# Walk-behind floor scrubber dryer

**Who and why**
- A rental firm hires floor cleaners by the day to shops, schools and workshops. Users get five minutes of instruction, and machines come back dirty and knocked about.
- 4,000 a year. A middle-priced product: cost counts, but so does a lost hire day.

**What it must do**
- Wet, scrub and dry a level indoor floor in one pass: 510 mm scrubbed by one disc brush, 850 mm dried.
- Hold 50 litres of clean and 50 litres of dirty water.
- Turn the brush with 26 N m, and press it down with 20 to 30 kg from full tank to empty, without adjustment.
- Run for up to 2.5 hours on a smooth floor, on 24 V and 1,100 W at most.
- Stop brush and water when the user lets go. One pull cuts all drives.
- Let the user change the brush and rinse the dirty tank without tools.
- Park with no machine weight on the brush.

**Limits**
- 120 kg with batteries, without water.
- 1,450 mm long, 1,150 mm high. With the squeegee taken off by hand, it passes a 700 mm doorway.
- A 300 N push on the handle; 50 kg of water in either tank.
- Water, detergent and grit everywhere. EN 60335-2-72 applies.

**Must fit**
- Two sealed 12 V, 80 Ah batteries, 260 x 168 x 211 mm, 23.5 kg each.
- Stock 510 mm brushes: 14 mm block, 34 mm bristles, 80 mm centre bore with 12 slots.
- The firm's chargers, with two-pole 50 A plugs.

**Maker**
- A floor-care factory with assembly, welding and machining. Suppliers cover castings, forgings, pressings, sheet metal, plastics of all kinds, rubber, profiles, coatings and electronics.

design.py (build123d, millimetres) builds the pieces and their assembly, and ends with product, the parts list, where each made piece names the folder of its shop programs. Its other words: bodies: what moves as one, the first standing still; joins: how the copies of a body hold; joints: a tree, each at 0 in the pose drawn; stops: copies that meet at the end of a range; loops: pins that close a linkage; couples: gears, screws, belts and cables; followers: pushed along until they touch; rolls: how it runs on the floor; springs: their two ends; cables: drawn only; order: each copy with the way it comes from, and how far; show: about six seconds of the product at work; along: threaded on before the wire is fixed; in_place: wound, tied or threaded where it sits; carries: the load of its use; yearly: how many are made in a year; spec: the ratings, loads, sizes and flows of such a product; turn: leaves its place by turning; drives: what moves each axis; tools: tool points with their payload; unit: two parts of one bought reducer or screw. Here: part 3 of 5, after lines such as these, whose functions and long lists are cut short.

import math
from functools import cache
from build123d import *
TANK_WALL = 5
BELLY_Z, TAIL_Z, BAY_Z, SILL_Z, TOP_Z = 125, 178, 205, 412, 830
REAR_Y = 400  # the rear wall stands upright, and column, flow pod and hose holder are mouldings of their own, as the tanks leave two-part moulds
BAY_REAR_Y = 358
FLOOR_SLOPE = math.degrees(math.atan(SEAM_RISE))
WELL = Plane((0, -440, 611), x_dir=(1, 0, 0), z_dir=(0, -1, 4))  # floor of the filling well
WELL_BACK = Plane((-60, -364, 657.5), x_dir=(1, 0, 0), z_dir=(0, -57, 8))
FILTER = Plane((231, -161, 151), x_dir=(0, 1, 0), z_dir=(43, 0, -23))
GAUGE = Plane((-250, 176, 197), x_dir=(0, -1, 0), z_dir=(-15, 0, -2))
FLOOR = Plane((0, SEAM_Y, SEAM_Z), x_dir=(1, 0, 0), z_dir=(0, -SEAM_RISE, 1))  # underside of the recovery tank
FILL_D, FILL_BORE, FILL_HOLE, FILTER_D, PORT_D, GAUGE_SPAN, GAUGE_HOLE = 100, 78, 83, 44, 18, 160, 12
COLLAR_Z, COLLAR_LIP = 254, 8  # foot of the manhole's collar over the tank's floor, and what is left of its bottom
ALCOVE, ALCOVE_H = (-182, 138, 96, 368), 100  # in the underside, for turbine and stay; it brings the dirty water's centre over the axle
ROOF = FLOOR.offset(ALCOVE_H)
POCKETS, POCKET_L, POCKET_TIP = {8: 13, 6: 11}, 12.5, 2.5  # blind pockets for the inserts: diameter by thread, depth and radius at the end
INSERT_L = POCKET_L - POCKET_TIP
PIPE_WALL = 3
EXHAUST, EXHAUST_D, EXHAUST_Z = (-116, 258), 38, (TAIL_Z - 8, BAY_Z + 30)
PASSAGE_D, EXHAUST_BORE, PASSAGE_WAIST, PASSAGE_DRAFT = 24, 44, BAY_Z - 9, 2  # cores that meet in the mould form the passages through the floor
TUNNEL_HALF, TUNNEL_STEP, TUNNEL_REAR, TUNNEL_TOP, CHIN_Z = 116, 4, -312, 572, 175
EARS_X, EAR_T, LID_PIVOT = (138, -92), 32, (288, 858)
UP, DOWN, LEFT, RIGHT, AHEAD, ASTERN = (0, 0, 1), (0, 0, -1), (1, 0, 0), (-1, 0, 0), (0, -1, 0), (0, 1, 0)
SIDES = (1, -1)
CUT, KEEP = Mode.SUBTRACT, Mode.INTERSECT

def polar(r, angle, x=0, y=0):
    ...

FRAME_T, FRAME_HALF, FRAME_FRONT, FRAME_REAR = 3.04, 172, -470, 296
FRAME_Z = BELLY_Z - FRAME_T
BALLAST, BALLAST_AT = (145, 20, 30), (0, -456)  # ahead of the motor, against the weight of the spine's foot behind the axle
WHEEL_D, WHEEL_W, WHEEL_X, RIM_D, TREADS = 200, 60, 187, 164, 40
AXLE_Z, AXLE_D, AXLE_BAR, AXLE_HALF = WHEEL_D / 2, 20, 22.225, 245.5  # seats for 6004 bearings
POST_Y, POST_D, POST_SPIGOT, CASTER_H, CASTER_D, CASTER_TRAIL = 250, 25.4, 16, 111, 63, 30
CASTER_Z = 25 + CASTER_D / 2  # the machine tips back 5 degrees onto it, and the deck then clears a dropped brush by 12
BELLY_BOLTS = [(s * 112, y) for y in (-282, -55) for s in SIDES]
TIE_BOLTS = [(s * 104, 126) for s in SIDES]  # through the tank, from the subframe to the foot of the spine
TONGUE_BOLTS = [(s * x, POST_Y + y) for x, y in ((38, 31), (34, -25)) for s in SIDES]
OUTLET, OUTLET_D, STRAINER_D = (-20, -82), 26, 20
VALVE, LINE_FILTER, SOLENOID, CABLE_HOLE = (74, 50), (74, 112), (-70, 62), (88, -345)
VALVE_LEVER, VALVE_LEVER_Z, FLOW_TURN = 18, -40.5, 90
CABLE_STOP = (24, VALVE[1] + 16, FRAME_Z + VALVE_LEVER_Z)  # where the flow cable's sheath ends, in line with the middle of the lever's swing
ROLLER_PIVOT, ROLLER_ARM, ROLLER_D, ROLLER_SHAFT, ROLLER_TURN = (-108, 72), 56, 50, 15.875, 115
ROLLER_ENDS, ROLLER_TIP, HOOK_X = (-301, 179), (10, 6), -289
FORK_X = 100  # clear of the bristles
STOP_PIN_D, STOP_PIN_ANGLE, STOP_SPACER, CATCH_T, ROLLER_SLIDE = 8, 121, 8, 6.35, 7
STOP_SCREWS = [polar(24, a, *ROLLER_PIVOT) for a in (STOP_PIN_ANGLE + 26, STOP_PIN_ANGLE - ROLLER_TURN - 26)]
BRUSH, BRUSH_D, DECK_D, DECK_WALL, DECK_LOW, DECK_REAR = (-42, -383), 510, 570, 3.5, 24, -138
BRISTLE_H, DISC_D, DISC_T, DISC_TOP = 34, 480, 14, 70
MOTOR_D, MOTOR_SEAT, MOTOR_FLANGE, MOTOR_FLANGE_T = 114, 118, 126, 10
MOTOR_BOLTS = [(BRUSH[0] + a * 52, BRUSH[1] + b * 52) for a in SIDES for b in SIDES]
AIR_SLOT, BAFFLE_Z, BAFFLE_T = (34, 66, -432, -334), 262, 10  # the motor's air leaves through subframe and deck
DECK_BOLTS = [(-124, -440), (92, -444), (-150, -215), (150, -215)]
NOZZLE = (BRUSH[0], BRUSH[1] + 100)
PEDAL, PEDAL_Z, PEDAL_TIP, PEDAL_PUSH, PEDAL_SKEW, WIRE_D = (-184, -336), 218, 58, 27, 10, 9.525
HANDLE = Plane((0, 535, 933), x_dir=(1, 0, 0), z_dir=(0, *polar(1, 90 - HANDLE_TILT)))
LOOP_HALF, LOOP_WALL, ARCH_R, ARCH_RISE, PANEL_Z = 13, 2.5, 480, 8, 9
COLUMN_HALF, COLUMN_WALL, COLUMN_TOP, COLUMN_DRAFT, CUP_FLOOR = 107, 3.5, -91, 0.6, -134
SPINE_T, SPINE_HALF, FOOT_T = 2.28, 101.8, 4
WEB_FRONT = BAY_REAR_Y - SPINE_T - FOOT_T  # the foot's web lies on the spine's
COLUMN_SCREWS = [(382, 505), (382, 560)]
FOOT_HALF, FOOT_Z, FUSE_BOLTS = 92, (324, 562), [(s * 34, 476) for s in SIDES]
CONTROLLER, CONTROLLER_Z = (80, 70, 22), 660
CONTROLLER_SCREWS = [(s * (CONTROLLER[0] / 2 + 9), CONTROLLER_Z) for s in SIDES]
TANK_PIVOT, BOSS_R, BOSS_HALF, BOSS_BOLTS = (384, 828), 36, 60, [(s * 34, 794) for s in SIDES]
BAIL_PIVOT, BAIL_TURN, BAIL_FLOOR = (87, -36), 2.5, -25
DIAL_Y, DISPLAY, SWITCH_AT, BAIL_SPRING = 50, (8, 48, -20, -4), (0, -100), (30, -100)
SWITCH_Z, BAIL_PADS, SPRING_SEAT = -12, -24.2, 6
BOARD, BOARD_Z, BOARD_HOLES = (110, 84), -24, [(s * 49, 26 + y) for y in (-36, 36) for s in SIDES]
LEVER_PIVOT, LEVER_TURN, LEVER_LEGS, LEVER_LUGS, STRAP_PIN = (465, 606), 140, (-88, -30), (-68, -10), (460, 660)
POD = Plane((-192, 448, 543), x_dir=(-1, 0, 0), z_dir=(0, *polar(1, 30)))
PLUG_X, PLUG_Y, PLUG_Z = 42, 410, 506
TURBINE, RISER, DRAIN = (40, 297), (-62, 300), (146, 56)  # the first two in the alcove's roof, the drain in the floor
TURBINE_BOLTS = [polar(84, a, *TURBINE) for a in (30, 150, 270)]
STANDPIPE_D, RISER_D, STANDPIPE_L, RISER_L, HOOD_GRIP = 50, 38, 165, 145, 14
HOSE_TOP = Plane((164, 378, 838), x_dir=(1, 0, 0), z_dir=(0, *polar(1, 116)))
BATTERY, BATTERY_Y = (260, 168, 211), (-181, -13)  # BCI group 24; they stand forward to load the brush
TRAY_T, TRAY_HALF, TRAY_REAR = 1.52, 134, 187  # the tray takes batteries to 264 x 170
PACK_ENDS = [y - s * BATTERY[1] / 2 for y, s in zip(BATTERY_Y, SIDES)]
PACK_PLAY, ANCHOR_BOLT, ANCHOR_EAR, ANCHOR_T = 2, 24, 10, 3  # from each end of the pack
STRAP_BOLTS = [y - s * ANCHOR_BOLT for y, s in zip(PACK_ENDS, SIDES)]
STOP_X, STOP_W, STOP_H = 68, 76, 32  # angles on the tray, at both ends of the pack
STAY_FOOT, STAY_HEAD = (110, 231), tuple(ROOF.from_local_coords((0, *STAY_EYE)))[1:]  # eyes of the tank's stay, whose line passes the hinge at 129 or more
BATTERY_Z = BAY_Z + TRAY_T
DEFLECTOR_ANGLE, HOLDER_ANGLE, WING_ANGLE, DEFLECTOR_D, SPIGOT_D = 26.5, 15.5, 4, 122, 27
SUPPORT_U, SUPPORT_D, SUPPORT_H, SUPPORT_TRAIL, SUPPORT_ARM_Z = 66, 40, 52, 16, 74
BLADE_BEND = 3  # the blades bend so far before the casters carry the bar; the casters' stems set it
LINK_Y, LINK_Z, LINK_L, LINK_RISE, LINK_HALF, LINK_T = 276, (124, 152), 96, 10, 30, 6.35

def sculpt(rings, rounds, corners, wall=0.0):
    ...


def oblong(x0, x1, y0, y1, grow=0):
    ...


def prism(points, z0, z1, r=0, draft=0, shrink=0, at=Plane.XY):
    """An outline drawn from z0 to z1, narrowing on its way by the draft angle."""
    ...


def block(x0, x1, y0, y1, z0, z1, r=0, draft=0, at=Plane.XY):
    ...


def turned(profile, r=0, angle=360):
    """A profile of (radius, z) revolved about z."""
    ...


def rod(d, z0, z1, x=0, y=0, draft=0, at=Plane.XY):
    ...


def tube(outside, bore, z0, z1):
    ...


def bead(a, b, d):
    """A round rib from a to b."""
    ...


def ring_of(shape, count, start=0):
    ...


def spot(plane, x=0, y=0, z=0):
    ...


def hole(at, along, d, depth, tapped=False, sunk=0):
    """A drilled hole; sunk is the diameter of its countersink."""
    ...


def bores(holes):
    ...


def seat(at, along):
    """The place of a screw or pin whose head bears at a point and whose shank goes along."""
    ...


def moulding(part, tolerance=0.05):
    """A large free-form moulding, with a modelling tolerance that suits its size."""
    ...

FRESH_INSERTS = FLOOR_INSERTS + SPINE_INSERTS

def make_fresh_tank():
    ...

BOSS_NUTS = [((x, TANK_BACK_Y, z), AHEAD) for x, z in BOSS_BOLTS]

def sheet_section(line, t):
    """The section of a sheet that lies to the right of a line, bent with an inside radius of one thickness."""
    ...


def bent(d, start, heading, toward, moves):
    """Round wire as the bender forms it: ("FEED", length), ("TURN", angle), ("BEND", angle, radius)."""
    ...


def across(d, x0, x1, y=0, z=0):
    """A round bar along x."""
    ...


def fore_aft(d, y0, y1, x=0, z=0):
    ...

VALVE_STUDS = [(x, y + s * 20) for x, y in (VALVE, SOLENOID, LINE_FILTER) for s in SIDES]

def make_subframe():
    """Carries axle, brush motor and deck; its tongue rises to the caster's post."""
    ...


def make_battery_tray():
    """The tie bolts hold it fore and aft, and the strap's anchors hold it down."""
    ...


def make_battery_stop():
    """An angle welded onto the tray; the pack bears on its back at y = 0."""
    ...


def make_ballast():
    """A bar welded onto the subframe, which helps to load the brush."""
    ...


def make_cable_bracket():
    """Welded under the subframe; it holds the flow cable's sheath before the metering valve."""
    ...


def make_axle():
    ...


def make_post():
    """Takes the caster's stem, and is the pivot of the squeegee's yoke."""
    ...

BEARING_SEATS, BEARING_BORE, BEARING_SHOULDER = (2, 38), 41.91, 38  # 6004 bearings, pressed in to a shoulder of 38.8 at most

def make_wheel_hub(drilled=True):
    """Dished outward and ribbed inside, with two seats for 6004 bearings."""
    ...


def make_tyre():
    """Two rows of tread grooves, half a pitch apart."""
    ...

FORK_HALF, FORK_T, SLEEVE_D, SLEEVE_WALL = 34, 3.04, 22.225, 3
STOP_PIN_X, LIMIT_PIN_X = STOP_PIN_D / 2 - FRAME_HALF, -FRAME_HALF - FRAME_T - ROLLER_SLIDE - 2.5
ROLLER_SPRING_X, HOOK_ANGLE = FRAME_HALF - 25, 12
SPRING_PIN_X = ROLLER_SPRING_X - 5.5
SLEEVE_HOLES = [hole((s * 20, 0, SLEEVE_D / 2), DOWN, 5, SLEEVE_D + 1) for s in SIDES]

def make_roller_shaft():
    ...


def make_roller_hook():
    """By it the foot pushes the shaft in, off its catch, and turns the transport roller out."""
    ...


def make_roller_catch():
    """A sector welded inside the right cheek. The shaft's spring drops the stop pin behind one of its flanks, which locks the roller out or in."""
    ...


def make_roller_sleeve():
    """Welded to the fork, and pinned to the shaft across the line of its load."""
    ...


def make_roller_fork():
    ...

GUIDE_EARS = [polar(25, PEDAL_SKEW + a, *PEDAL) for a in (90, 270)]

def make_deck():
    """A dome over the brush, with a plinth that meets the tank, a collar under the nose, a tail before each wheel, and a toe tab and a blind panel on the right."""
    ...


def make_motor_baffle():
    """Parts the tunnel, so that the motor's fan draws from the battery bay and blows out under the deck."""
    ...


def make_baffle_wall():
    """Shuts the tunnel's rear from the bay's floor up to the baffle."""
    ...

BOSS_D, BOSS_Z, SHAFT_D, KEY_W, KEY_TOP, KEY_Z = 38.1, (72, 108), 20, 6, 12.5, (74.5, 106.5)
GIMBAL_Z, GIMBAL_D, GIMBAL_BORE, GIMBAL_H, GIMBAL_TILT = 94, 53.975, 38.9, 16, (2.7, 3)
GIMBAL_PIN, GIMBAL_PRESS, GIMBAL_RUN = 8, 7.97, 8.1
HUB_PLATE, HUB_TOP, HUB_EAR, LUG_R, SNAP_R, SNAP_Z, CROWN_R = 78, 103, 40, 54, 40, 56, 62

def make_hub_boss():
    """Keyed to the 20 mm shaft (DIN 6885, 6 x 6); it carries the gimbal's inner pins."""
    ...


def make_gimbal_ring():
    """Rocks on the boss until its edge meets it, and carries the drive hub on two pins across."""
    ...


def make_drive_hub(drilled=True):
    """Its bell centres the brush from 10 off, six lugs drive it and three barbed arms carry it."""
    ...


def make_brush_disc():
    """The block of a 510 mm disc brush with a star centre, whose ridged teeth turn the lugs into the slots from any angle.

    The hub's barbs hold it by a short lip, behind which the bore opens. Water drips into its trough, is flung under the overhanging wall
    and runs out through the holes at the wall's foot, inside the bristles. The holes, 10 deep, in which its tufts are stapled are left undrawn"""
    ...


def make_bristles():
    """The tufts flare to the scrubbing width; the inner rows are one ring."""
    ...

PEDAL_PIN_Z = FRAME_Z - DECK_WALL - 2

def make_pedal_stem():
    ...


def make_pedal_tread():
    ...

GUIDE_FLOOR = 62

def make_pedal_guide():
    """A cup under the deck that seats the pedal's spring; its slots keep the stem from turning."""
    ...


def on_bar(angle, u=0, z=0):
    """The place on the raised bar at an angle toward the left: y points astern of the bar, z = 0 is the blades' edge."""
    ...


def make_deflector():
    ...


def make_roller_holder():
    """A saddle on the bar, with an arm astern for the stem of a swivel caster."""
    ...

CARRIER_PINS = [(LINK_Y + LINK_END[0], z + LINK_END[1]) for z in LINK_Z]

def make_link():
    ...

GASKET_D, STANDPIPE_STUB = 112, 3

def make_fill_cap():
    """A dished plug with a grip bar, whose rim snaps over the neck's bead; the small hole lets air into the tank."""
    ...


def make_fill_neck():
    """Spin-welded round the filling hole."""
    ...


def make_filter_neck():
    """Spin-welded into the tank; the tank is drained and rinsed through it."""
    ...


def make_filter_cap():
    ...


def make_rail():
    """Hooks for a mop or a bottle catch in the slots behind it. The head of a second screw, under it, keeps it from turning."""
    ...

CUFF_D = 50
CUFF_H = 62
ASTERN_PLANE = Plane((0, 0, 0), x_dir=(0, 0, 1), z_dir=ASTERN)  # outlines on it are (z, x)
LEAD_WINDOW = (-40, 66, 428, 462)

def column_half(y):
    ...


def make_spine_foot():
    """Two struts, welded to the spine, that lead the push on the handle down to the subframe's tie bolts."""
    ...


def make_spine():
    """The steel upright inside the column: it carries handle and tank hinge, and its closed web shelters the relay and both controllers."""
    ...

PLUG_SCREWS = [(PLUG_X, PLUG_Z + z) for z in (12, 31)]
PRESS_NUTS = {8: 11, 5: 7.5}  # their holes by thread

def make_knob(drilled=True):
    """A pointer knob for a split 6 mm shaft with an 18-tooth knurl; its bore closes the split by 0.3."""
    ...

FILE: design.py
def make_dial():
    """The scale under a knob, with a tick for each of its settings."""
    with BuildPart() as dial:
        add(turned([(5.1, 0), (36, 0), (35.95, 1.6), (5.2, 1.6)]))
        add([Rot(0, 0, a) * block(-0.7, 0.7, 25, 33, 2, 1.2, draft=5) for a in (0, 30, 60, 90)], mode=CUT)
    return dial.part


LEVER_BACK = [(LEVER_PIVOT[0] + 10, 560), (LEVER_PIVOT[0] + 10, 672), (556, 742)]
LEVER_HOLES = [hole((LEVER_LEGS[1] + 10, *at), RIGHT, d, 80) for at, d in ((LEVER_PIVOT, 8.2), (STRAP_PIN, 5.9))]
LEVER_GRIP, LEVER_PIN_L = 41.9, 40  # one pin for each leg and its lug: the strap swings through the gap between them
# A wave washer under the pin's head keeps the raised lever up when the floor lifts the squeegee and the strap goes slack
WAVE_H = 2  # as fitted; its waves are left undrawn


def make_lift_lever(drilled=True):
    """Two ribbed legs and a loop grip, hollow from behind."""
    (a, b), z = LEVER_LEGS, LEVER_PIVOT[1]
    shape = [(z - 12, a - 8.5, 5), (672, a - 8.5, 0), (682, a - 16, 8), (732, a - 14, 10), (732, 32, 6), (680, 14, 8), (672, b + 8.5, 4), (z - 12, b + 8.5, 5), (z - 12, b - 8.5, 5),
             (672, b - 8.5, 3), (672, a + 8.5, 3), (z - 12, a + 8.5, 5)]
    window = [(692, a, 3), (711, a, 3), (711, 8, 3), (692, 2, 3)]
    with BuildPart() as lever:
        for wall, mode in ((0, Mode.ADD), (3, CUT)):
            side = [(LEVER_PIVOT[0] - 13 + wall, 560), (LEVER_PIVOT[0] - 13 + wall, 678 - wall / 2, 14), (541 + wall, 754 - wall / 2), *((y + wall, h) for y, h in reversed(LEVER_BACK))]
            body = prism(shape, 475, 570, draft=-0.6, shrink=wall + 0.3, at=ASTERN_PLANE.offset(-30)).cut(prism(window, 445, 570, draft=0.6, shrink=-wall - 0.6, at=ASTERN_PLANE))
            add(body.intersect(prism(side, -130, 60, at=Plane.YZ)), mode=mode)
        add([block(z + up - 1, z + up + 1, x - 7, x + 7, LEVER_PIVOT[0] - 11, LEVER_PIVOT[0] + 9, draft=0.8, at=ASTERN_PLANE) for x in LEVER_LEGS for up in (16, 38)])
        add([bead((x, 486, 708.2), (x, 520, 737.2), 3) for x in (-68, -36, -4)], mode=CUT)
        if drilled:
            add(bores(LEVER_HOLES), mode=CUT)
    return lever.part


POD_INNER, POD_RIM = -COLUMN_HALF, 0.8
POD_HOLES = [hole((POD_INNER + 1, *at), RIGHT, 5.5, 7) for at in COLUMN_SCREWS] + [hole(POD.origin, -POD.z_dir, 10.2, 6)]


def pod_body(wall=0):
    root = [(-108, 474), (-243, 474), (-243, 586), (-108, 586)]
    waist = [(-110, 484), (-242, 484), (-242, 585), (-110, 585)]
    lines = [[(x, y, z) for x, z in line] for y, line in ((366, root), (414, waist))] + [[spot(POD, x, y, 0 if wall else POD_RIM) for x, y in oblong(-50, 46, -46, 44)]]
    return sculpt(lines, [6, 5, 6], 16, wall)


def make_flow_pod(drilled=True):
    """Carries the flow knob on a sunk panel, and covers the way of the suction hose."""
    with BuildPart() as pod:
        add(pod_body())
        add(block(-41, 37.5, -37.5, 36.5, 0, 2, 10, -40, POD), mode=CUT)
        add([pod_body(3), prism([(0, 300), (0, REAR_Y + 1.5), (-233, REAR_Y + 1.5), (-239, 378), (-300, 378), (-300, 300)], 400, 650)], mode=CUT)
        add([block(497, 568, POD_INNER - 4.4, POD_INNER + 0.2, REAR_Y + 1.5, y, 1, 0.6, ASTERN_PLANE) for y in (372, REAR_Y + 4)])
        if drilled:
            add(bores(POD_HOLES), mode=CUT)
    return pod.part


# Compression springs: wire, outside diameter, active coils, free and fitted length.
SPRINGS = {"pedal": (1.3, 18, 6, 58, PEDAL_PIN_Z - 4 - GUIDE_FLOOR), "roller": (2, 22, 3, 32, FRAME_HALF - ROLLER_SPRING_X), "bail": (0.7, 8, 9, 37, SPRING_SEAT - BAIL_PADS)}


def coil(wire, outside, coils, free, fitted):
    with BuildPart() as spring:
        add(tube(outside, outside - 2 * wire, 0, fitted))
    return spring.part


def make_pedal_spring():
    return coil(*SPRINGS["pedal"])


def make_roller_spring():
    return coil(*SPRINGS["roller"])


def make_bail_spring():
    return coil(*SPRINGS["bail"])


def make_board():
    with BuildPart() as board:
        with BuildSketch():
            with Locations((0, 26)):
                RectangleRounded(*BOARD, 3)
            with Locations(*BOARD_HOLES):
                Circle(1.6, mode=CUT)
        extrude(amount=1.6)
    return board.part


# ================================================================ bought parts
def hexagon(flats, z0, z1):
    return prism([polar(flats / math.sqrt(3), 60 * k) for k in range(6)], z0, z1)


def unit_of(*solids, less=()):
    with BuildPart() as part:
        add(list(solids))
        if less:
            add(list(less), mode=CUT)
    return part.part


@cache
def cap_screw(d, length):
    head, key = {5: (8.5, 4), 6: (10, 5), 8: (13, 6)}[d]
    return unit_of(rod(d, -length, 0), turned([(0, 0), (head / 2, 0), (head / 2, d, d / 10), (0, d)]), less=[hexagon(key, 0.45 * d, d)])


@cache
def button_screw(d, length):
    head, key, high = {5: (9.5, 3, 2.75), 6: (10.5, 4, 3.3), 8: (14, 5, 4.4)}[d]
    return unit_of(rod(d, -length, 0), turned([(0, 0), (head / 2, 0), (head / 2, high, 0.9 * high), (0, high)]), less=[hexagon(key, 0.4 * high, high)])


@cache
def tapping_screw(d, length):
    head, high = 1.9 * d, 0.83 * d
    return unit_of(turned([(0, -length), (0.1 * d, -length), (d / 2, 0.8 * d - length), (d / 2, 0), (head / 2, 0), (head / 2, high, high / 2), (0, high)]),
                   less=ring_of(block(0, d / 2, -0.4, 0.4, high / 2, high), 4))


@cache
def lock_nut(d):
    flats, high, over = {5: (8, 4.7, 6.2), 6: (10, 5.2, 7), 8: (13, 6.8, 9.2)}[d]
    return unit_of(hexagon(flats, 0, high), rod(0.9 * flats, high, over), less=[rod(d, 0, over)])


@cache
def ring(outside, bore, high):
    return unit_of(tube(outside, bore, 0, high))


@cache
def dowel(d, length):
    return unit_of(rod(d, 0, length))


@cache
def rivet_nut(d, outside, length):
    """As set: the tank's wall is clamped between its countersunk head and its bulge."""
    return unit_of(rod(outside, -length, 0), rod(outside + 3, 0, -1.5, draft=45), rod(outside + 4, -TANK_WALL - 2.5, -TANK_WALL - 0.4, draft=43.5), less=[rod(d, 1.5 - length, 0)])


@cache
def insert(d):
    """As it sits in its pocket; its knurls, 0.4 larger and melted into the wall, are left undrawn"""
    return unit_of(tube(POCKETS[d] + 0.06, d, -INSERT_L, 0))


@cache
def weld_nut(d):
    flats, high = {6: (11, 5), 8: (14, 6.5)}[d]
    return unit_of(hexagon(flats, 0, high), less=[rod(d, 0, high)])


@cache
def press_nut(d, shank):
    """Its knurled shank is pressed into a wall from behind, and its flange bears on it."""
    return unit_of(rod(PRESS_NUTS[d] + 0.08, -shank, 0), rod(2.2 * d, 0, 1.5), rod(PRESS_NUTS[d], 0, d), less=[rod(d, -shank, d)])


def make_clinch_nut():
    return unit_of(tube(6.4, 5, -0.9, 0), tube(8.7, 5, 0, 2))


def make_nozzle():
    """An elbow with a slit, barbed peg; it lets the water fall into the brush's trough."""
    root = -6  # the peg's two arms stand in a well, so that they are long enough to spring
    relief = [tube(10, 7.7, root, 0), block(-2, 2, -4.5, 4.5, root, 7), *(block(-6, 6, s * 2.5, s * 6, 0, 7) for s in SIDES)]
    return unit_of(rod(7.7, 0, 4), rod(9.4, 3.7, 6.3, draft=24), rod(14, -36, 0), fore_aft(13, 0, 28, 0, -12), less=[*relief, rod(8, -37, -8), fore_aft(7, 0, 29, 0, -12)])


CLIPS = {6: (5, 11, 0.7), 8: (6, 12, 0.7), 10: (8, 16, 1)}  # DIN 6799: groove, outside, thickness


@cache
def clevis_pin(d, grip):
    groove, _, t = CLIPS[d]
    r, end = d / 2 - 0.02, -grip - t - 2
    return unit_of(turned([(0, end), (r - 0.6, end), (r, end + 0.6), (r, -grip - t - 0.05), (groove / 2, -grip - t - 0.05), (groove / 2, -grip), (r, -grip), (r, 0), (r + 3, 0), (r + 3, 2.5, 1), (0, 2.5)]))


@cache
def e_clip(d):
    groove, outside, t = CLIPS[d]
    return unit_of(tube(outside, groove, 0, t), less=[block(0, outside, -0.42 * groove, 0.42 * groove, 0, t)])


def make_axle_cap():
    return unit_of(turned([(AXLE_D / 2 - 0.05, 0), (13.4, 0), (13.4, 2.6), (17, 2.6), (17, 13, 8), (0, 14), (0, 9), (AXLE_D / 2 - 0.05, 9)]))


def make_caster_stem():
    return unit_of(rod(46, -7, 0), rod(12, 0, 24), rod(14, -13, -7), rod(22, -15.5, -13))


def make_caster_fork():
    drop = CASTER_Z - CASTER_H
    leg = [(-18, -9, 0), (CASTER_TRAIL - 8, drop - 10, 6), (CASTER_TRAIL + 13, drop - 10, 8), (18, -9, 0)]
    return unit_of(tube(52, 14.1, -12.9, -7.1), *(prism(leg, s * 15, s * 17.5, at=Plane.YZ) for s in SIDES), across(8, -21, 21, CASTER_TRAIL, drop))


@cache
def plain_wheel(d, width, bore):
    r, w = d / 2, width / 2
    half = [(bore / 2, w), (bore / 2 + 4, w), (bore / 2 + 5, w - 3), (0.7 * r, w - 3), (0.74 * r, w - 1), (r, w - 1, d / 10)]
    return unit_of(turned([(p[0], -p[1], *p[2:]) for p in half] + half[::-1]))


MOTOR_H = 290

def make_gearmotor():
    """Planetary reducer below, permanent-magnet motor above; it goes in from under the subframe. Its fan draws in at the top, and its socket faces the bay."""
    r, z = MOTOR_D / 2, -FRAME_T
    return unit_of(turned([(0, z), (MOTOR_SEAT / 2 - 0.2, z), (MOTOR_SEAT / 2 - 0.2, 0), (52, 6), (52, 84), (r, 84), (r, MOTOR_H - 16, 6), (24, MOTOR_H - 16), (24, MOTOR_H, 4), (0, MOTOR_H)]),
                   prism(oblong(0, 0, 0, 0, MOTOR_FLANGE / 2), z - MOTOR_FLANGE_T, z, 11), block(-16, 16, 20, 50, MOTOR_H - 18, MOTOR_H + 4, 3),
                   less=[turned([(0, -14), (10.05, -14), (10.05, 29.9), (35.5, 29.9), (35.5, 44.1), (7.05, 44.1), (7.05, 104), (37, 104), (37, 232), (7.05, 232), (7.05, 281), (0, 281)]),
                         *(slot for low in (106, 210) for slot in ring_of(block(30, 60, -8, 8, low, low + 20), 8)), block(-13, 13, 40, 51, MOTOR_H - 13, MOTOR_H + 1),
                         *(rod(9, -14, 0, x - BRUSH[0], y - BRUSH[1]) for x, y in MOTOR_BOLTS)])


SHAFT_END = 72.4 - BELLY_Z


def make_output_shaft():
    return unit_of(rod(SHAFT_D, SHAFT_END, 30), rod(70, 30, 44), rod(25, BOSS_Z[1] - BELLY_Z, -FRAME_T - MOTOR_FLANGE_T - 0.2), less=[rod(8, SHAFT_END, SHAFT_END + 22), make_key()])


def make_armature():
    return unit_of(rod(14, 44.5, 280.8), rod(72, 104.2, 205), rod(36, 205, 231.8))


def make_key():
    return unit_of(block(KEY_TOP - KEY_W, KEY_TOP, -KEY_W / 2, KEY_W / 2, *(z - BELLY_Z for z in KEY_Z)))


TURBINE_GAP, HORN = 4.2, (-82, -50, -38)


def make_turbine():
    """Two fan stages under a flange with three ears, a tangential horn with two vanes for the exhaust hose, and the motor with its own cooling fan; it hangs from z = 0."""
    ears = [(x - TURBINE[0], y - TURBINE[1]) for x, y in TURBINE_BOLTS]
    throat = across(EXHAUST_D - 4, 0, *HORN).cut(*(block(1, HORN[0] - 1, HORN[1] + s * 5, HORN[1] + s * 6.5, -70, 0) for s in SIDES))
    return unit_of(turned([(0, -TURBINE_GAP), (72.5, -TURBINE_GAP, 6), (72.5, -66, 4), (44, -72), (44, -140, 10), (0, -140)]), *(rod(16, -12, 0, *at) for at in ears), *ring_of(block(68, 84, -8, 8, -12, -6), 3, 30),
                   across(EXHAUST_D, 0, *HORN),
                   less=[turned([(0, 0), (22, 0), (22, -9), (66, -9), (66, -58), (5.05, -58), (5.05, -76), (24, -76), (24, -122), (5.05, -122), (5.05, -134), (0, -134)]),
                         *(rod(6.6, -13, 1, *at) for at in ears), *throat.solids(), *ring_of(block(20, 46, -4, 4, -120, -100), 6)])


def make_impeller():
    return unit_of(rod(10, -133.8, -12), rod(124, -24, -14), rod(124, -48, -38), rod(46, -121.8, -76.2))


# Pipes: diameter, and the two ends.
RISER_STUB = 36
PIPES = {"standpipe": (STANDPIPE_D, -STANDPIPE_STUB, STANDPIPE_L), "riser": (RISER_D, -RISER_STUB, RISER_L), "exhaust": (EXHAUST_D, *EXHAUST_Z)}


def pipe(d, start, end):
    with BuildPart() as length:
        add(tube(d, d - 2 * PIPE_WALL, start, end))
    return length.part


def make_standpipe():
    return pipe(*PIPES["standpipe"])


def make_riser():
    return pipe(*PIPES["riser"])


def make_exhaust_pipe():
    return pipe(*PIPES["exhaust"])


FLOAT_Y, FLOAT_D, CAGE_D, CAGE_H = -72, 48, 80, 96
HOOD_H, HOOD_TOP = 17, 13  # the hood's height, and its level rear over the standpipe's mouth


def make_float_cage():
    """A hood on the standpipe, with a seat and a cage for the ball that is slotted only on the sides away from the sieve.

    Four ribs guide the ball, and the air passes round it without lifting it. The hood is flat, and level at its rear, to stay clear of the lid."""
    r, flat = CAGE_D / 2, Plane.XY.rotated((-FLOOR_SLOPE, 0, 0))
    hood = lambda by: prism(oblong(-r, r, FLOAT_Y - r, 30, 1), by, HOOD_H - by, r, shrink=by).cut(block(-50, 50, -50, 50, HOOD_TOP - by, 40, at=flat))
    cage = unit_of(rod(CAGE_D, -CAGE_H - 2, 0), less=[rod(CAGE_D - 5, -CAGE_H, 0), *ring_of(block(r - 8, r + 2, -12.5, 12.5, -CAGE_H, -3), 8, -45)[:5]])
    ribs = ring_of(block(FLOAT_D / 2 + 0.5, r - 2, -1, 1, -CAGE_H, 0), 4, 22.5)
    return unit_of(hood(0), rod(59, -HOOD_GRIP, 0), *(Pos(0, FLOAT_Y) * part for part in (cage, *ribs)),
                   less=[hood(2), rod(STANDPIPE_D + 5, -23, 0), rod(44, -1, 4), rod(36, -1, 4, 0, FLOAT_Y)])


def make_lint_screen():
    """A sleeve of 0.5 mm mesh round the cage, which stops lint, drops and foam; its mesh is drawn as slits"""
    return unit_of(tube(CAGE_D + 1.6, CAGE_D - 0.08, -CAGE_H, 0), less=ring_of(block(CAGE_D / 2 - 2, CAGE_D / 2 + 2, -1, 1, 6 - CAGE_H, -3), 68))


def make_float_ball():
    with BuildPart() as ball:
        Sphere(FLOAT_D / 2)
    return ball.part


SIEVE_Y, SIEVE_Z = (-290, -170), (-26, 38)  # from the riser's mouth; its floor is 12 over the level at which the float shuts


def make_debris_basket():
    """A closed, level duct leads from the riser to a sieve at the far end of the manhole, whose foot rests on the collar's lip.

    The slots face forward and to the right, away from the float, and the collar beats the spray down."""
    flat, (front, rear), (low, top) = Plane.XY.rotated((-FLOOR_SLOPE, 0, 0)), SIEVE_Y, SIEVE_Z
    duct = lambda by: [block(by - 22, 22 - by, front + by, end - by, z + by, top - by, 21 - by, at=flat) for end, z in ((22, 4), (rear, low))]
    lip = COLLAR_Z - ALCOVE_H - RISER_L
    slots = [*(block(-30, -15, y, y + 3, low + 2, top - 6, at=flat) for y in range(front + 22, rear - 20, 6)), *(block(x, x + 3, front - 1, front + 12, low + 2, top - 6, at=flat) for x in (-13, -7, -1))]
    return unit_of(*duct(0), rod(47, -HOOD_GRIP, 10), block(8, 14, front - 27, front + 7, lip, lip + 18),
                   less=[*duct(2), rod(RISER_D + 5, -23, 0), rod(32, -1, 12), *slots])


def make_drain_elbow():
    return unit_of(rod(RISER_D, -52, 5), rod(46, -4, 0), fore_aft(33, 0, 52, 0, -32), less=[rod(30, -48, 6), fore_aft(26, 0, 53, 0, -32)])


DRAIN_START = spot(FLOOR, DRAIN[0], DRAIN[1] + 25, -32)


def make_drain_hose():
    """Corrugated, with a smooth run under the tank and a soft cuff at its top."""
    x, top = DRAIN[0], HOSE_TOP
    path = Edge.make_spline([spot(FLOOR, x, DRAIN[1] + 60, -32), (x, 200, 490), (x, 400, 460), (150, 474, 453), (156, 532, 486), (161, 532, 564), (164, 486, 638), spot(top, 0, 0, -142)], [FLOOR.y_dir, top.z_dir])
    smooth, count = 0.42, 108
    square = lambda t: Plane(path @ t, x_dir=Vector(LEFT) - (path % t) * (path % t).X, z_dir=path % t)
    stations = [(Plane(DRAIN_START, x_dir=LEFT, z_dir=FLOOR.y_dir), 19, 16), *((square(smooth * k / 8), 19, 16) for k in range(8)),
                *((square(smooth + (1 - smooth) * k / count), 21 if k % 2 else 18, 16 * (k % 4 == 0)) for k in range(count + 1)),
                *((top.offset(z), r, bore) for z, r, bore in ((-140, 23, 0), (-104, 23, 0), (-100, 19.5, 0), (-12, 19.5, 16), (-6, 23, 0), (11.5, CUFF_D / 2, 0), (12, CUFF_D / 2 + 3, 0), (24, CUFF_D / 2 + 3, 24), (CUFF_H, CUFF_D / 2 + 3, 24)))]
    outer, inner = ([Wire.make_circle(s[k], s[0]) for s in stations if s[k]] for k in (1, 2))
    return unit_of(moulding(Solid(Shell([*Shell.make_loft(outer, True).faces(), *Shell.make_loft(inner, True).faces(), *(Face(outer[k], [inner[k]]) for k in (0, -1))]))))


def make_hose_clip():
    return unit_of(tube(39.6, 38, 0, 9), block(-10, 10, 19.2, 27, 0, 9, 2))


def make_port_plug():
    return unit_of(turned([(0, -8), (PORT_D / 2 + 0.4, -8, 1), (PORT_D / 2 + 0.4, 0.6), (14, 0.6), (14, 3, 2), (0, 3)]))


def make_level_tube():
    half = GAUGE_SPAN / 2
    way = lambda d: bent(d, (0, -half, -7), UP, ASTERN, [("FEED", 9), ("BEND", 90, 5), ("FEED", GAUGE_SPAN - 10), ("BEND", 90, 5), ("FEED", 9)])
    return unit_of(way(8), *(fore_aft(11, s * (half - 8.5), s * (half - 30), 0, 7) for s in SIDES), less=[way(5)])


def grommet(hole_d, stem_d, flange, reach):
    """Its wall is squeezed by a fifth between hole and stem; a lip springs out behind the tank's wall."""
    squeeze = (hole_d - stem_d) / 8
    return unit_of(rod(hole_d + squeeze, 0, reach), rod(hole_d + 4, -flange, 0), rod(hole_d + 2 * squeeze, reach - 1.5, reach, draft=8), less=[rod(stem_d - squeeze, -flange, reach)])


def make_exhaust_grommet():
    """Holds the exhaust pipe in its dry passage through the tank."""
    return unit_of(rod(EXHAUST_BORE + 1, -20, 0), rod(EXHAUST_BORE + 18, 0, 3), less=[rod(EXHAUST_D - 0.6, -21, 4)])


def make_strainer():
    """A coarse guard in the tank, on an elbow with a 13 mm barb; the mesh is in the line filter."""
    return unit_of(rod(STRAINER_D, -22, 55), rod(28, -4.5, -2), rod(STRAINER_D + 1.4, 8, 12, draft=9), across(13, -34, 0, 0, -13), less=[rod(15, -19, 53), across(9, -35, 0, 0, -13), *ring_of(block(5, 12, -2, 2, 7, 50), 6)])


VALVE_DROP = 20


def valve_body():
    return [block(-27, 27, -9, 9, -3, 0, 4), block(-13, 13, -18, 18, -34, 0, 5), fore_aft(13, -40, 40, 0, -VALVE_DROP)], [fore_aft(8, -41, 41, 0, -VALVE_DROP), *(rod(5.5, -4, 1, s * 20) for s in SIDES)]


def make_metering_valve():
    solids, holes = valve_body()
    return unit_of(*solids, less=[*holes, rod(16.1, -30.1, -9.9), rod(8.1, -35, -29)])


def make_valve_plug():
    return unit_of(rod(16, -30, -10), rod(8, -42, -30), Rot(0, 0, -FLOW_TURN / 2) * block(-4, VALVE_LEVER + 4, -4, 4, VALVE_LEVER_Z - 1.5, VALVE_LEVER_Z + 1.5, 3),
                   less=[fore_aft(8, -9, 9, 0, -VALVE_DROP), rod(2, -43, -38, *polar(VALVE_LEVER, -FLOW_TURN / 2))])


def make_cable_adjuster():
    """A hollow M6 screw whose head takes the sheath."""
    return unit_of(rod(6, -22, 0), rod(8, 0, 8), less=[rod(2.5, -23, 2), rod(5.2, 1, 9)])


def make_solenoid_valve():
    solids, holes = valve_body()
    return unit_of(*solids, block(-15, 15, -15, 15, -66, -34, 4), less=holes)


BOWL_THREAD = 30


def make_line_filter():
    solids, holes = valve_body()
    return unit_of(*solids, rod(BOWL_THREAD, -44, -34), less=[*holes, rod(22, -45, -28), rod(8, -29, -VALVE_DROP)])


def make_filter_bowl():
    """It holds the mesh, and is unscrewed with the flow knob shut."""
    return unit_of(turned([(0, -74), (18, -74, 6), (18, -34), (BOWL_THREAD / 2, -34), (BOWL_THREAD / 2, -71), (10, -71), (10, -30), (9, -30), (9, -71), (0, -71)]))


POLES, POLE_LEAD = [(s * 98, 52) for s in SIDES], 11  # minus and plus, and the lead's height over the lid


def make_battery():
    l, w, h = BATTERY
    return unit_of(prism(oblong(-l / 2, l / 2, 0, h - 20), 2 - w / 2, w / 2 - 2, 3, at=Plane.XZ), block(-l / 2, l / 2, -w / 2, w / 2, h - 24, h, 2), *(rod(18, h, h + 8, *at) for at in POLES),
                   less=[rod(6, h - 8, h + 8, *at) for at in POLES])


STRAP_HALF, STRAP_T, ANCHOR_LEG, ANCHOR_BAR = 19, 1.5, 16, (16, 24)


def make_strap_anchor():
    """A steel angle round the bolt at its origin, with a slot for the strap's sewn loop."""
    low, top = ANCHOR_BAR
    return unit_of(prism(sheet_section([(ANCHOR_EAR, 0), (-ANCHOR_LEG, 0), (-ANCHOR_LEG, top)], ANCHOR_T), -STRAP_HALF - 6, STRAP_HALF + 6, at=Plane.YZ),
                   less=[rod(8.5, -1, 5), block(-STRAP_HALF - 0.5, STRAP_HALF + 0.5, -20, -10, low - 4, low)])


def make_battery_strap():
    (low, high), z, top = ANCHOR_BAR, BATTERY_Z, BATTERY_Z + BATTERY[2]
    bars = [y + s * (ANCHOR_LEG - ANCHOR_T / 2) for y, s in zip(STRAP_BOLTS, SIDES)]
    line = [(bars[1] - STRAP_T / 2, z + high + 1), (PACK_ENDS[1], top), (PACK_ENDS[0], top), (bars[0] + STRAP_T / 2, z + high + 1)]
    loops = lambda by: [prism(oblong(y - ANCHOR_T / 2, y + ANCHOR_T / 2, z + low, z + high, by), -STRAP_HALF, STRAP_HALF, by, at=Plane.YZ) for y in bars]
    return unit_of(prism([p[:2] for p in sheet_section(line, STRAP_T)], -STRAP_HALF, STRAP_HALF, at=Plane.YZ), *loops(STRAP_T), less=loops(0))


def make_strap_buckle():
    """A cam buckle; the strap's free end, 150 long, is left undrawn"""
    return unit_of(block(-STRAP_HALF - 4, STRAP_HALF + 4, -24, 24, 0, 12, 3), block(-STRAP_HALF + 2, STRAP_HALF - 2, -20, 14, 12, 15, 3), less=[block(-STRAP_HALF, STRAP_HALF, -25, 25, 0, STRAP_T)])


def make_pole_boot():
    """Grips the post, and covers screw and lug; the lead leaves toward -y."""
    return unit_of(turned([(0, 0), (14, 0), (13, 19, 5), (0, 19)]), fore_aft(13, -34, 0, 0, POLE_LEAD), less=[rod(17.4, -1, 16), fore_aft(7.2, -35, 0, 0, POLE_LEAD)])


def make_fuse_boot():
    """Grips the fuse's bar, and covers it with the plus pole."""
    return unit_of(block(-14, 14, -47, 14, -8, 18, 6), less=[block(-10.5, 10.5, -43.5, 10.5, -9, 15.5, 4), fore_aft(7.2, -48, -40, 0, 8)])


def make_fuse():
    return unit_of(block(-11, 11, -44, 11, 0, 3, 4), block(-10, 10, -43, -23, 3, 15, 3), less=[rod(6.5, -1, 4)])


def make_relay():
    return unit_of(block(-34, 34, -9, 9, 0, 3, 4), block(-21, 21, -23, 23, 0, 40, 3), fore_aft(6, -30, 30, 0, 22), less=[rod(5.5, -1, 4, s * 28) for s in SIDES])


def make_motor_controller():
    """Potted on an aluminium plate that the spine cools, with four shrouded power terminals below and the enable input above."""
    w, h, t = CONTROLLER
    return unit_of(block(-w / 2 - 16, w / 2 + 16, -h / 2, h / 2, 0, 3, 4), block(-w / 2, w / 2, -h / 2, h / 2, 0, t, 4), *(fore_aft(9, -h / 2 - 8, 0, x, t / 2) for x in TERMINALS_X),
                   block(-6, 6, 0, h / 2 + 8, t / 2 - 4, t / 2 + 4, 1), less=[rod(5.5, -1, 4, x) for x, _ in CONTROLLER_SCREWS])


TERMINALS_X = (30, 10, -10, -30)  # supply plus, motor plus, motor minus, supply minus


def make_fuse_block():
    return unit_of(block(-41, 41, -8, 8, 0, 3, 4), block(-27, 27, -11, 11, 0, 20, 3), less=[rod(5.5, -1, 4, x) for x, _ in FUSE_BOLTS])


def make_edge_trim():
    """A rubber channel round the leads' window."""
    front, window = WEB_FRONT, lambda y0, y1, by: prism(oblong(*LEAD_WINDOW), -y0, -y1, 12, shrink=by, at=Plane.XZ)
    return unit_of(window(front - 1.2, front, -2.5), window(front, BAY_REAR_Y, 0), window(BAY_REAR_Y, BAY_REAR_Y + 1.2, -2.5), less=[window(front - 2, BAY_REAR_Y + 2, 1.2)])


STAY_L = math.dist(STAY_FOOT, STAY_HEAD)


def make_stay_rod():
    return unit_of(across(16, -5, 5), rod(9, 0, 20), rod(10, 20, STAY_L - 27), less=[across(8.1, -6, 6)])


def make_stay_tube():
    return unit_of(across(16, -5, 5, 0, STAY_L), rod(9, STAY_L - 23, STAY_L), rod(20, 36, STAY_L - 22), less=[across(8.1, -6, 6, 0, STAY_L), rod(10.1, 35, STAY_L - 25)])


@cache
def shoulder_screw():
    return unit_of(rod(6, -11, 0), rod(7.97, 0, 10.4), rod(13, 10.4, 15.9), less=[hexagon(4, 12.6, 16)])


@cache
def plain_nut(d, high=6.8):
    return unit_of(hexagon({6: 10, 8: 13}[d], 0, high), less=[rod(d, 0, 7)])


@cache
def spring_pin(d, length):
    """ISO 8752, as it sits in its hole; free, it is 0.5 larger."""
    return unit_of(tube(d + 0.06, 0.62 * d, 0, length), less=[block(0, d, -0.2, 0.2, 0, length)])


def make_minus_post():
    return unit_of(rod(20, 0, 22), rod(6, 22, 30), less=[rod(5, 0, 12)])


def plug_half():
    """A two-pole housing of the SB50 pattern; it meets its like at y = 0, and the tongue of each latches in the other."""
    tongue = lambda s, play: [block(s * (5 - play), s * (15 + play), 0, -s * (10 + play), 5 - play, 11 + play), across(3 + 2 * play, s * 6, s * 14, -s * 7, 10)]
    return unit_of(block(-18, 18, 0, 46, 0, 16, 2), *(block(-19, 19, y, y + 2, 2, 14) for y in range(24, 44, 5)), *tongue(1, 0),
                   less=[*(rod(3.7, -1, 17, 0, z - PLUG_Z) for _, z in PLUG_SCREWS), *(fore_aft(10, 36, 47, s * 9, 8) for s in SIDES), block(-3.5, 3.5, 6, 47, 0, 8), *tongue(-1, 0.1)])


def make_plug_grip():
    return unit_of(*(block(s * 19, s * 23, -4, 48, 0.5, 24, 1) for s in SIDES), block(-20, 20, 38, 46, 16, 19), *(block(s * 18.4, s * 20, 24, 42, 0.5, 2) for s in SIDES),
                   *(block(s * 23, s * 24, y, y + 2, 4, 22) for s in SIDES for y in range(8, 40, 6)), block(-3.5, 3.5, 6, 49, 0.5, 8), block(-3.5, 3.5, 46, 49, 0.5, 19),
                   less=[rod(2.8, 0, 9, 0, z - PLUG_Z) for _, z in PLUG_SCREWS])


SEAL_T, SEAL_ROOM = 1.5, 1.2  # the panel's seals, free and squeezed


@cache
def panel_unit(d, depth, panel, sealed=False):
    """The body of a rotary switch or cable control, with its M10 bush; the panel's face is z = 0."""
    return unit_of(rod(d, -panel - depth, -panel), rod(10, -panel, 6), less=[rod(6.1, -panel - 4, 7), rod(12.2, -panel - 8.1, -panel - 3.9), *[tube(20, 14, -panel - SEAL_ROOM, -panel)] * sealed])


@cache
def panel_spindle(panel):
    """A split, knurled 6 mm shaft, as it sits in the knob."""
    return unit_of(rod(6, -panel - 4, 6.2), rod(5.76, 6.2, 18.4), rod(12, -panel - 8, -panel - 4),
                   less=[*ring_of(prism([(2.6, 0), (3.1, -0.4), (3.1, 0.4)], 7, 20), 18), block(-4, 4, -0.35, 0.35, 7, 20)])


def make_panel_nut():
    return unit_of(hexagon(14, 0, 2.5), less=[rod(10, 0, 3)])


def make_display():
    return unit_of(block(DISPLAY[0] - 3, DISPLAY[1] - 4, DISPLAY[2] - 3, DISPLAY[3] + 3, PANEL_Z - 9, PANEL_Z - 3), prism(oblong(*DISPLAY), PANEL_Z - 3, PANEL_Z - 0.3, 1.5, shrink=SEAL_ROOM))


def make_display_seal():
    """Squeezed between the display and its window."""
    frame = lambda by: prism(oblong(*DISPLAY), PANEL_Z - 3, PANEL_Z - 0.3, 1.5, shrink=by)
    return unit_of(frame(SEAL_ROOM - SEAL_T), less=[frame(SEAL_ROOM)])


FLOW_LEVER, FLOW_EXIT = 270 - FLOW_TURN / 2, (-28, -14, -14)  # the lever's angle at full flow, and the end of the sheath's socket


def make_flow_control():
    """Its lever is as long as the valve's, and the sheath sits in a socket in line with the middle of its swing."""
    x, y, z = FLOW_EXIT
    return unit_of(panel_unit(2 * VALVE_LEVER + 8, 16, 3), across(8, x, 0, y, z), less=[rod(2 * VALVE_LEVER + 4, z - 2, z + 2), rod(6.2, z, -10), across(3.5, x - 1, -6, y, z)])


def make_flow_spindle():
    z = FLOW_EXIT[2]
    return unit_of(panel_spindle(3), rod(6, z - 1, -10), Rot(0, 0, FLOW_LEVER) * block(0, VALVE_LEVER, -2, 2, z - 1, z + 1))


def make_bail_switch():
    return unit_of(block(-10, 10, -3.2, 3.2, 0, 10), less=[rod(3.1, -1, 3), rod(4.6, 2, 8.5)])


def make_switch_plunger():
    return unit_of(turned([(0, -5.5), (1.5, -5.5, 1.2), (1.5, 2), (2.2, 2), (2.2, 4), (0, 4)]))


@cache
def star_knob(d, shank):
    return unit_of(rod(6, -shank, 0), turned([(0, 0), (10, 0), (11, 6), (d / 2, 7), (d / 2, 18, 3), (0, 19)]), less=[*ring_of(rod(d / 3, 0, 20, 0.62 * d), 8), tube(0.78 * d + 1.2, 0.78 * d, 17, 20)])


def make_pitch_link():
    """A turnbuckle with two eyes and lock nuts: each millimetre pitches the bar by 2 degrees. Its threads are drawn as one piece"""
    z, along = LINK_T / 2, Plane.YZ.shift_origin((0, 0, LINK_T / 2))
    return unit_of(*(rod(16, 0, LINK_T, x) for x in (0, LINK_L)), across(6, 6, LINK_L - 6, 0, z), *(along * hexagon(10, *span) for span in ((25, 29), (30, LINK_L - 30), (LINK_L - 29, LINK_L - 25))),
                   less=[rod(8.2, -1, LINK_T + 1, x) for x in (0, LINK_L)])


def make_support_stem():
    return unit_of(rod(28, -2, 0), hexagon(13, 0, 4), rod(8, 0, 32), rod(10, -7, -2), rod(16, -9, -7))


SUPPORT_DROP = SUPPORT_D / 2 - SUPPORT_H


def make_support_fork():
    leg = [(-11, -4, 0), (SUPPORT_TRAIL - 6, SUPPORT_DROP - 7, 4), (SUPPORT_TRAIL + 9, SUPPORT_DROP - 7, 6), (11, -4, 0)]
    return unit_of(tube(32, 10.1, -6.9, -2.1), *(prism(leg, s * 9, s * 11, at=Plane.YZ) for s in SIDES), across(6, -13.5, 13.5, SUPPORT_TRAIL, SUPPORT_DROP))


def make_wing_screw():
    return unit_of(rod(6, -15, 0), rod(18, 0, 14), prism([(-8, 12), (8, 12), (17, 36), (-17, 36)], -3, 3, 4, at=Plane.YZ))


# ================================================================ assembly
WHEELS = [Plane((s * WHEEL_X, 0, AXLE_Z), z_dir=(s, 0, 0)).location for s in SIDES]
SPINDLE, PEDAL_PLACE, ROLLER = Pos(*BRUSH, BELLY_Z), Pos(*PEDAL) * Rot(0, 0, PEDAL_SKEW), Pos(0, *ROLLER_PIVOT)
FORK, CASTER, ON_SIDE = Pos(FORK_X, *ROLLER_PIVOT), Pos(0, POST_Y, CASTER_H), Rot(0, 90, 0)
VALVES = [Pos(*at, FRAME_Z) * Rot(0, 0, 90) for at in (VALVE, SOLENOID, LINE_FILTER)]
GIMBAL = Pos(*BRUSH, GIMBAL_Z)
SUPPORTS = [Pos(on_bar(s * HOLDER_ANGLE, SUPPORT_U, BLADE_BEND + SUPPORT_H).position) for s in SIDES]
OUTWARD = [Rot(0, 0, 180), Rot()]  # at the front and the rear of the pack
BATTERIES = [Pos(0, y, BATTERY_Z) * turn for y, turn in zip(BATTERY_Y, OUTWARD)]
LINK_MINUS, PACK_PLUS, PACK_MINUS, LINK_PLUS = (at * Pos(*pole, BATTERY[2]) for at in BATTERIES for pole in POLES)
BOOTS = [LINK_MINUS, LINK_PLUS, PACK_MINUS * Rot(0, 0, 180)]
ADJUSTER = seat(CABLE_STOP, LEFT)
CONSOLE, TANK_FLOOR, TANK_ROOF, LID_SEAT = HANDLE.location, FLOOR.location, ROOF.location, Pos(0, 0, TOP_Z)
PANELS = [CONSOLE * Pos(0, DIAL_Y, PANEL_Z), POD.location]
PLUG = Plane((PLUG_X, PLUG_Y, PLUG_Z), x_dir=RIGHT, z_dir=ASTERN).location
STAY = Plane((-TRAY_HALF - 5.2, *STAY_FOOT), x_dir=LEFT, z_dir=Vector(0, *STAY_HEAD) - Vector(0, *STAY_FOOT)).location
HOOD = TANK_ROOF * Pos(*TURBINE, STANDPIPE_L)
LINK_GRIP, TANK_GRIP, LID_GRIP = 2 * (LINK_HALF + LINK_T + 0.4), 214, EARS_X[0] - EARS_X[1] + EAR_T + 1
LINK_PINS = [*((LINK_Y, z) for z in LINK_Z), *CARRIER_PINS]
PINS = {"link": [seat((LINK_GRIP / 2, *at), RIGHT) for at in LINK_PINS], "lever": seat((LEVER_LEGS[0] - 8.5 - WAVE_H, *LEVER_PIVOT), LEFT),
        "tank": seat((-TANK_GRIP / 2, *TANK_PIVOT), LEFT), "lid": seat((EARS_X[0] + EAR_T / 2 + 0.5, *LID_PIVOT), RIGHT),
        "roller": FORK * seat((-FORK_HALF, ROLLER_ARM, 0), LEFT), "bail": [CONSOLE * seat((s * 105.5, *BAIL_PIVOT), (-s, 0, 0)) for s in SIDES]}
LINKS = [Plane.YZ.location * Pos(LINK_Y, z, x) * Rot(0, 0, LINK_RISE) for z in LINK_Z for x in (LINK_HALF + 0.2, -LINK_HALF - 0.2 - LINK_T)]
COLUMN_SEATS = [seat((x or column_half(y), y, z), along) for x, along in ((0, RIGHT), (POD_INNER - 4.22, LEFT)) for y, z in COLUMN_SCREWS]

if __name__ == "__main__":
    link, rail, knob, dial, relay, battery = make_link(), make_rail(), make_knob(), make_dial(), make_relay(), make_battery()

    wheel_hub, tyre, axle_cap, deflector, roller_holder = make_wheel_hub(), make_tyre(), make_axle_cap(), make_deflector(), make_roller_holder()
    clinch_nut, panel_nut, pitch_link = make_clinch_nut(), make_panel_nut(), make_pitch_link()
    support_stem, support_fork, battery_stop, strap_anchor, pole_boot = make_support_stem(), make_support_fork(), make_battery_stop(), make_strap_anchor(), make_pole_boot()
    assembly = Compound(children=[
        Pos() * make_fresh_tank(),  # Fresh tank-1
        *[seat(*at) * insert(8) for at in FRESH_INSERTS],  # Insert M8
        *[seat(*at) * rivet_nut(8, 11, 21) for at in BOSS_NUTS],  # Rivet nut M8
        Pos(*EXHAUST) * make_exhaust_pipe(),  # Exhaust pipe-1
        Pos(*EXHAUST, BAY_Z) * make_exhaust_grommet(),  # Exhaust grommet-1
        *[Pos(*at, BELLY_Z) * ring(18, 8.4, BAY_Z - BELLY_Z) for at in TIE_BOLTS],  # Tie spacer
        *[seat((*at, FRAME_Z), UP) * cap_screw(8, 100) for at in TIE_BOLTS],  # Tie bolt
        *[Pos(*at, BATTERY_Z + FOOT_T) * lock_nut(8) for at in TIE_BOLTS],  # Tie nut
        WELL.location * make_fill_neck(),  # Fill neck-1
        WELL.location * make_fill_cap(),  # Fill cap-1
        WELL_BACK.location * make_port_plug(),  # Port plug-1
        FILTER.location * make_filter_neck(),  # Filter neck-1
        FILTER.location * make_filter_cap(),  # Filter cap-1
        GAUGE.location * make_level_tube(),  # Level tube-1
        Pos(*OUTLET, BELLY_Z) * Rot(0, 0, -90) * make_strainer(),  # Strainer-1
        Pos(*OUTLET, BELLY_Z) * grommet(OUTLET_D, STRAINER_D, 2, 7.5),  # Strainer grommet-1
        *[GAUGE.location * seat((0, s * GAUGE_SPAN / 2, 0.9), UP) * grommet(GAUGE_HOLE, 8, 1.5, 8) for s in SIDES],  # Gauge grommet
        Pos() * make_subframe(),  # Subframe-1
        Pos(0, 0, AXLE_Z) * ON_SIDE * make_axle(),  # Axle-1
        CASTER * make_post(),  # Post-1
        Pos(*BALLAST_AT, BELLY_Z) * make_ballast(),  # Ballast-1
        *[seat((*at, TAIL_Z - FRAME_T), UP) * cap_screw(8, 12) for at in TONGUE_BOLTS],  # Frame bolt
        *[seat((*at, FRAME_Z), UP) * ring(16, 8.4, 1.6) for at in BELLY_BOLTS],  # Belly washer
        *[seat((*at, FRAME_Z - 1.6), UP) * cap_screw(8, 16) for at in BELLY_BOLTS],  # Belly bolt
        *[at * wheel_hub for at in WHEELS],  # Wheel hub
        *[at * tyre for at in WHEELS],  # Tyre
        *[at * Pos(0, 0, z) * ring(27, AXLE_D, 12) for at in WHEELS for z in BEARING_SEATS],  # Inner ring
        *[at * Pos(0, 0, z) * ring(42, 27.6, 12) for at in WHEELS for z in BEARING_SEATS],  # Outer ring
        *[at * Pos(0, 0, BEARING_SEATS[1] + 12) * axle_cap for at in WHEELS],  # Axle cap
        CASTER * make_caster_stem(),  # Caster stem-1
        CASTER * make_caster_fork(),  # Caster fork-1
        Pos(0, POST_Y + CASTER_TRAIL, CASTER_Z) * ON_SIDE * plain_wheel(CASTER_D, 29.6, 8.2),  # Caster wheel-1
        VALVES[0] * make_metering_valve(),  # Metering valve-1
        VALVES[0] * make_valve_plug(),  # Valve plug-1
        Pos(*CABLE_STOP[:2], FRAME_Z) * make_cable_bracket(),  # Cable bracket-1
        ADJUSTER * Pos(0, 0, 12) * make_cable_adjuster(),  # Cable adjuster-1
        *[ADJUSTER * Pos(0, 0, z) * plain_nut(6, 3.2) for z in (FRAME_T, -3.2)],  # Adjuster nut
        VALVES[1] * make_solenoid_valve(),  # Solenoid valve-1
        VALVES[2] * make_line_filter(),  # Line filter-1
        VALVES[2] * make_filter_bowl(),  # Filter bowl-1
        *[seat((*at, BELLY_Z), UP) * dowel(5, 16) for at in VALVE_STUDS],  # Valve stud
        *[seat((*at, FRAME_Z - 3), UP) * lock_nut(5) for at in VALVE_STUDS],  # Valve nut
        ROLLER * make_roller_shaft(),  # Roller shaft-1
        ROLLER * Pos(HOOK_X, 0, 0) * Rot(HOOK_ANGLE, 0, 0) * make_roller_hook(),  # Roller hook-1
        FORK * make_roller_fork(),  # Roller fork-1
        FORK * make_roller_sleeve(),  # Roller sleeve-1
        *[FORK * Pos(h["at"][0], 0, -11) * spring_pin(5, 22) for h in SLEEVE_HOLES],  # Fork pin
        FORK * Pos(0, ROLLER_ARM) * ON_SIDE * plain_wheel(ROLLER_D, 61.4, 8.2),  # Transport roller-1
        PINS["roller"] * clevis_pin(8, 2 * FORK_HALF + 0.2),  # Roller pin-1
        PINS["roller"] * Pos(0, 0, -2 * FORK_HALF - 0.92) * e_clip(8),  # Roller clip-1
        ROLLER * seat((STOP_PIN_X, *polar(29, STOP_PIN_ANGLE)), (0, *polar(1, STOP_PIN_ANGLE))) * spring_pin(STOP_PIN_D, 40),  # Stop pin-1
        ROLLER * Pos(SPRING_PIN_X, 0, -15) * spring_pin(5, 30),  # Spring pin-1
        ROLLER * Pos(LIMIT_PIN_X, 0, -11) * spring_pin(5, 22),  # Limit pin-1
        ROLLER * Plane.YZ.offset(-FRAME_HALF).location * make_roller_catch(),  # Roller catch-1
        ROLLER * Pos(ROLLER_SPRING_X - 3, 0, 0) * ON_SIDE * ring(30, 17, 3),  # Friction washer-1
        ROLLER * Pos(ROLLER_SPRING_X, 0, 0) * ON_SIDE * make_roller_spring(),  # Roller spring-1
        *[seat((-FRAME_HALF, *at), RIGHT) * ring(13, 8.4, STOP_SPACER) for at in STOP_SCREWS],  # Stop spacer
        *[seat((STOP_SPACER - FRAME_HALF, *at), RIGHT) * cap_screw(8, 20) for at in STOP_SCREWS],  # Stop screw
        *[seat((-FRAME_HALF - FRAME_T, *at), LEFT) * plain_nut(8) for at in STOP_SCREWS],  # Stop nut
        SPINDLE * make_gearmotor(),  # Gearmotor-1
        SPINDLE * make_output_shaft(),  # Output shaft-1
        SPINDLE * make_armature(),  # Armature-1
        SPINDLE * make_key(),  # Key-1
        *[seat((*at, FRAME_Z - MOTOR_FLANGE_T), UP) * cap_screw(8, 25) for at in MOTOR_BOLTS],  # Motor bolt
        *[Pos(*at, BELLY_Z) * weld_nut(8) for at in MOTOR_BOLTS],  # Motor nut
        Pos(0, 0, BAFFLE_Z) * make_motor_baffle(),  # Motor baffle-1
        Plane.XZ.offset(-TUNNEL_REAR).location * make_baffle_wall(),  # Baffle wall-1
        Pos(*BRUSH) * make_hub_boss(),  # Hub boss-1
        GIMBAL * make_gimbal_ring(),  # Gimbal ring-1
        *[GIMBAL * seat((0, s * 10.6, 0), (0, -s, 0)) * dowel(GIMBAL_PIN, 16) for s in SIDES],  # Inner gimbal pin
        *[GIMBAL * seat((s * (HUB_EAR - 20), 0, 0), (-s, 0, 0)) * dowel(GIMBAL_PIN, 20) for s in SIDES],  # Outer gimbal pin
        Pos(*BRUSH) * make_drive_hub(),  # Drive hub-1
        Pos(*BRUSH, DISC_TOP) * ring(30, 8.4, 2),  # Hub washer-1
        seat((*BRUSH, DISC_TOP), UP) * cap_screw(8, 20),  # Hub bolt-1
        Pos(*BRUSH) * make_brush_disc(),  # Brush disc-1
        Pos(*BRUSH) * make_bristles(),  # Bristles-1
        Pos() * make_deck(),  # Deck-1
        *[seat((*at, BELLY_Z), UP) * dowel(6, 18) for at in DECK_BOLTS],  # Deck stud
        *[seat((*at, FRAME_Z - DECK_WALL), UP) * ring(12, 6.4, 1.6) for at in DECK_BOLTS],  # Deck washer
        *[seat((*at, FRAME_Z - DECK_WALL - 1.6), UP) * lock_nut(6) for at in DECK_BOLTS],  # Deck nut
        Pos(*NOZZLE, FRAME_Z - DECK_WALL) * make_nozzle(),  # Water nozzle-1
        PEDAL_PLACE * make_pedal_stem(),  # Pedal stem-1
        PEDAL_PLACE * make_pedal_tread(),  # Pedal tread-1
        PEDAL_PLACE * Pos(-14, 0, PEDAL_PIN_Z) * ON_SIDE * spring_pin(4, 28),  # Pedal pin-1
        PEDAL_PLACE * Pos(0, 0, PEDAL_PIN_Z - 4) * ring(20, 10.5, 2),  # Pedal washer-1
        PEDAL_PLACE * Pos(0, 0, GUIDE_FLOOR) * make_pedal_spring(),  # Pedal spring-1
        PEDAL_PLACE * make_pedal_guide(),  # Pedal guide-1
        *[Pos(*at, FRAME_Z) * button_screw(5, 16) for at in GUIDE_EARS],  # Guide screw
        *[seat((*at, FRAME_Z - DECK_WALL - 3), UP) * lock_nut(5) for at in GUIDE_EARS],  # Guide nut
        Pos() * make_battery_tray(),  # Battery tray-1
        *[Pos(0, y, BATTERY_Z) * turn * Pos(s * STOP_X, PACK_PLAY) * battery_stop for y, turn in zip(PACK_ENDS, OUTWARD) for s in SIDES],  # Battery stop
        *[at * battery for at in BATTERIES],  # Battery
        Pos() * make_battery_strap(),  # Battery strap-1
        Pos(0, BATTERY_Y[0], BATTERY_Z + BATTERY[2]) * make_strap_buckle(),  # Strap buckle-1
        *[Pos(0, y, BATTERY_Z) * turn * strap_anchor for y, turn in zip(STRAP_BOLTS, OUTWARD)],  # Strap anchor
        *[Pos(0, y, BATTERY_Z + ANCHOR_T) * cap_screw(8, 16) for y in STRAP_BOLTS],  # Strap bolt
        PACK_PLUS * Pos(0, 0, 8) * make_fuse(),  # Fuse-1
        *[at * Pos(0, 0, z) * button_screw(6, 12) for at, z in zip([*BOOTS, PACK_PLUS], (8, 8, 8, 11))],  # Pole screw
        *[at * pole_boot for at in BOOTS],  # Pole boot
        PACK_PLUS * Pos(0, 0, 8) * make_fuse_boot(),  # Fuse boot-1
        Pos() * make_spine(),  # Spine-1
        Pos() * make_spine_foot(),  # Spine foot-1
        Pos() * make_edge_trim(),  # Edge trim-1
        Pos(0, WEB_FRONT, FUSE_BOLTS[0][1]) * Rot(90, 0, 0) * make_fuse_block(),  # Fuse block-1
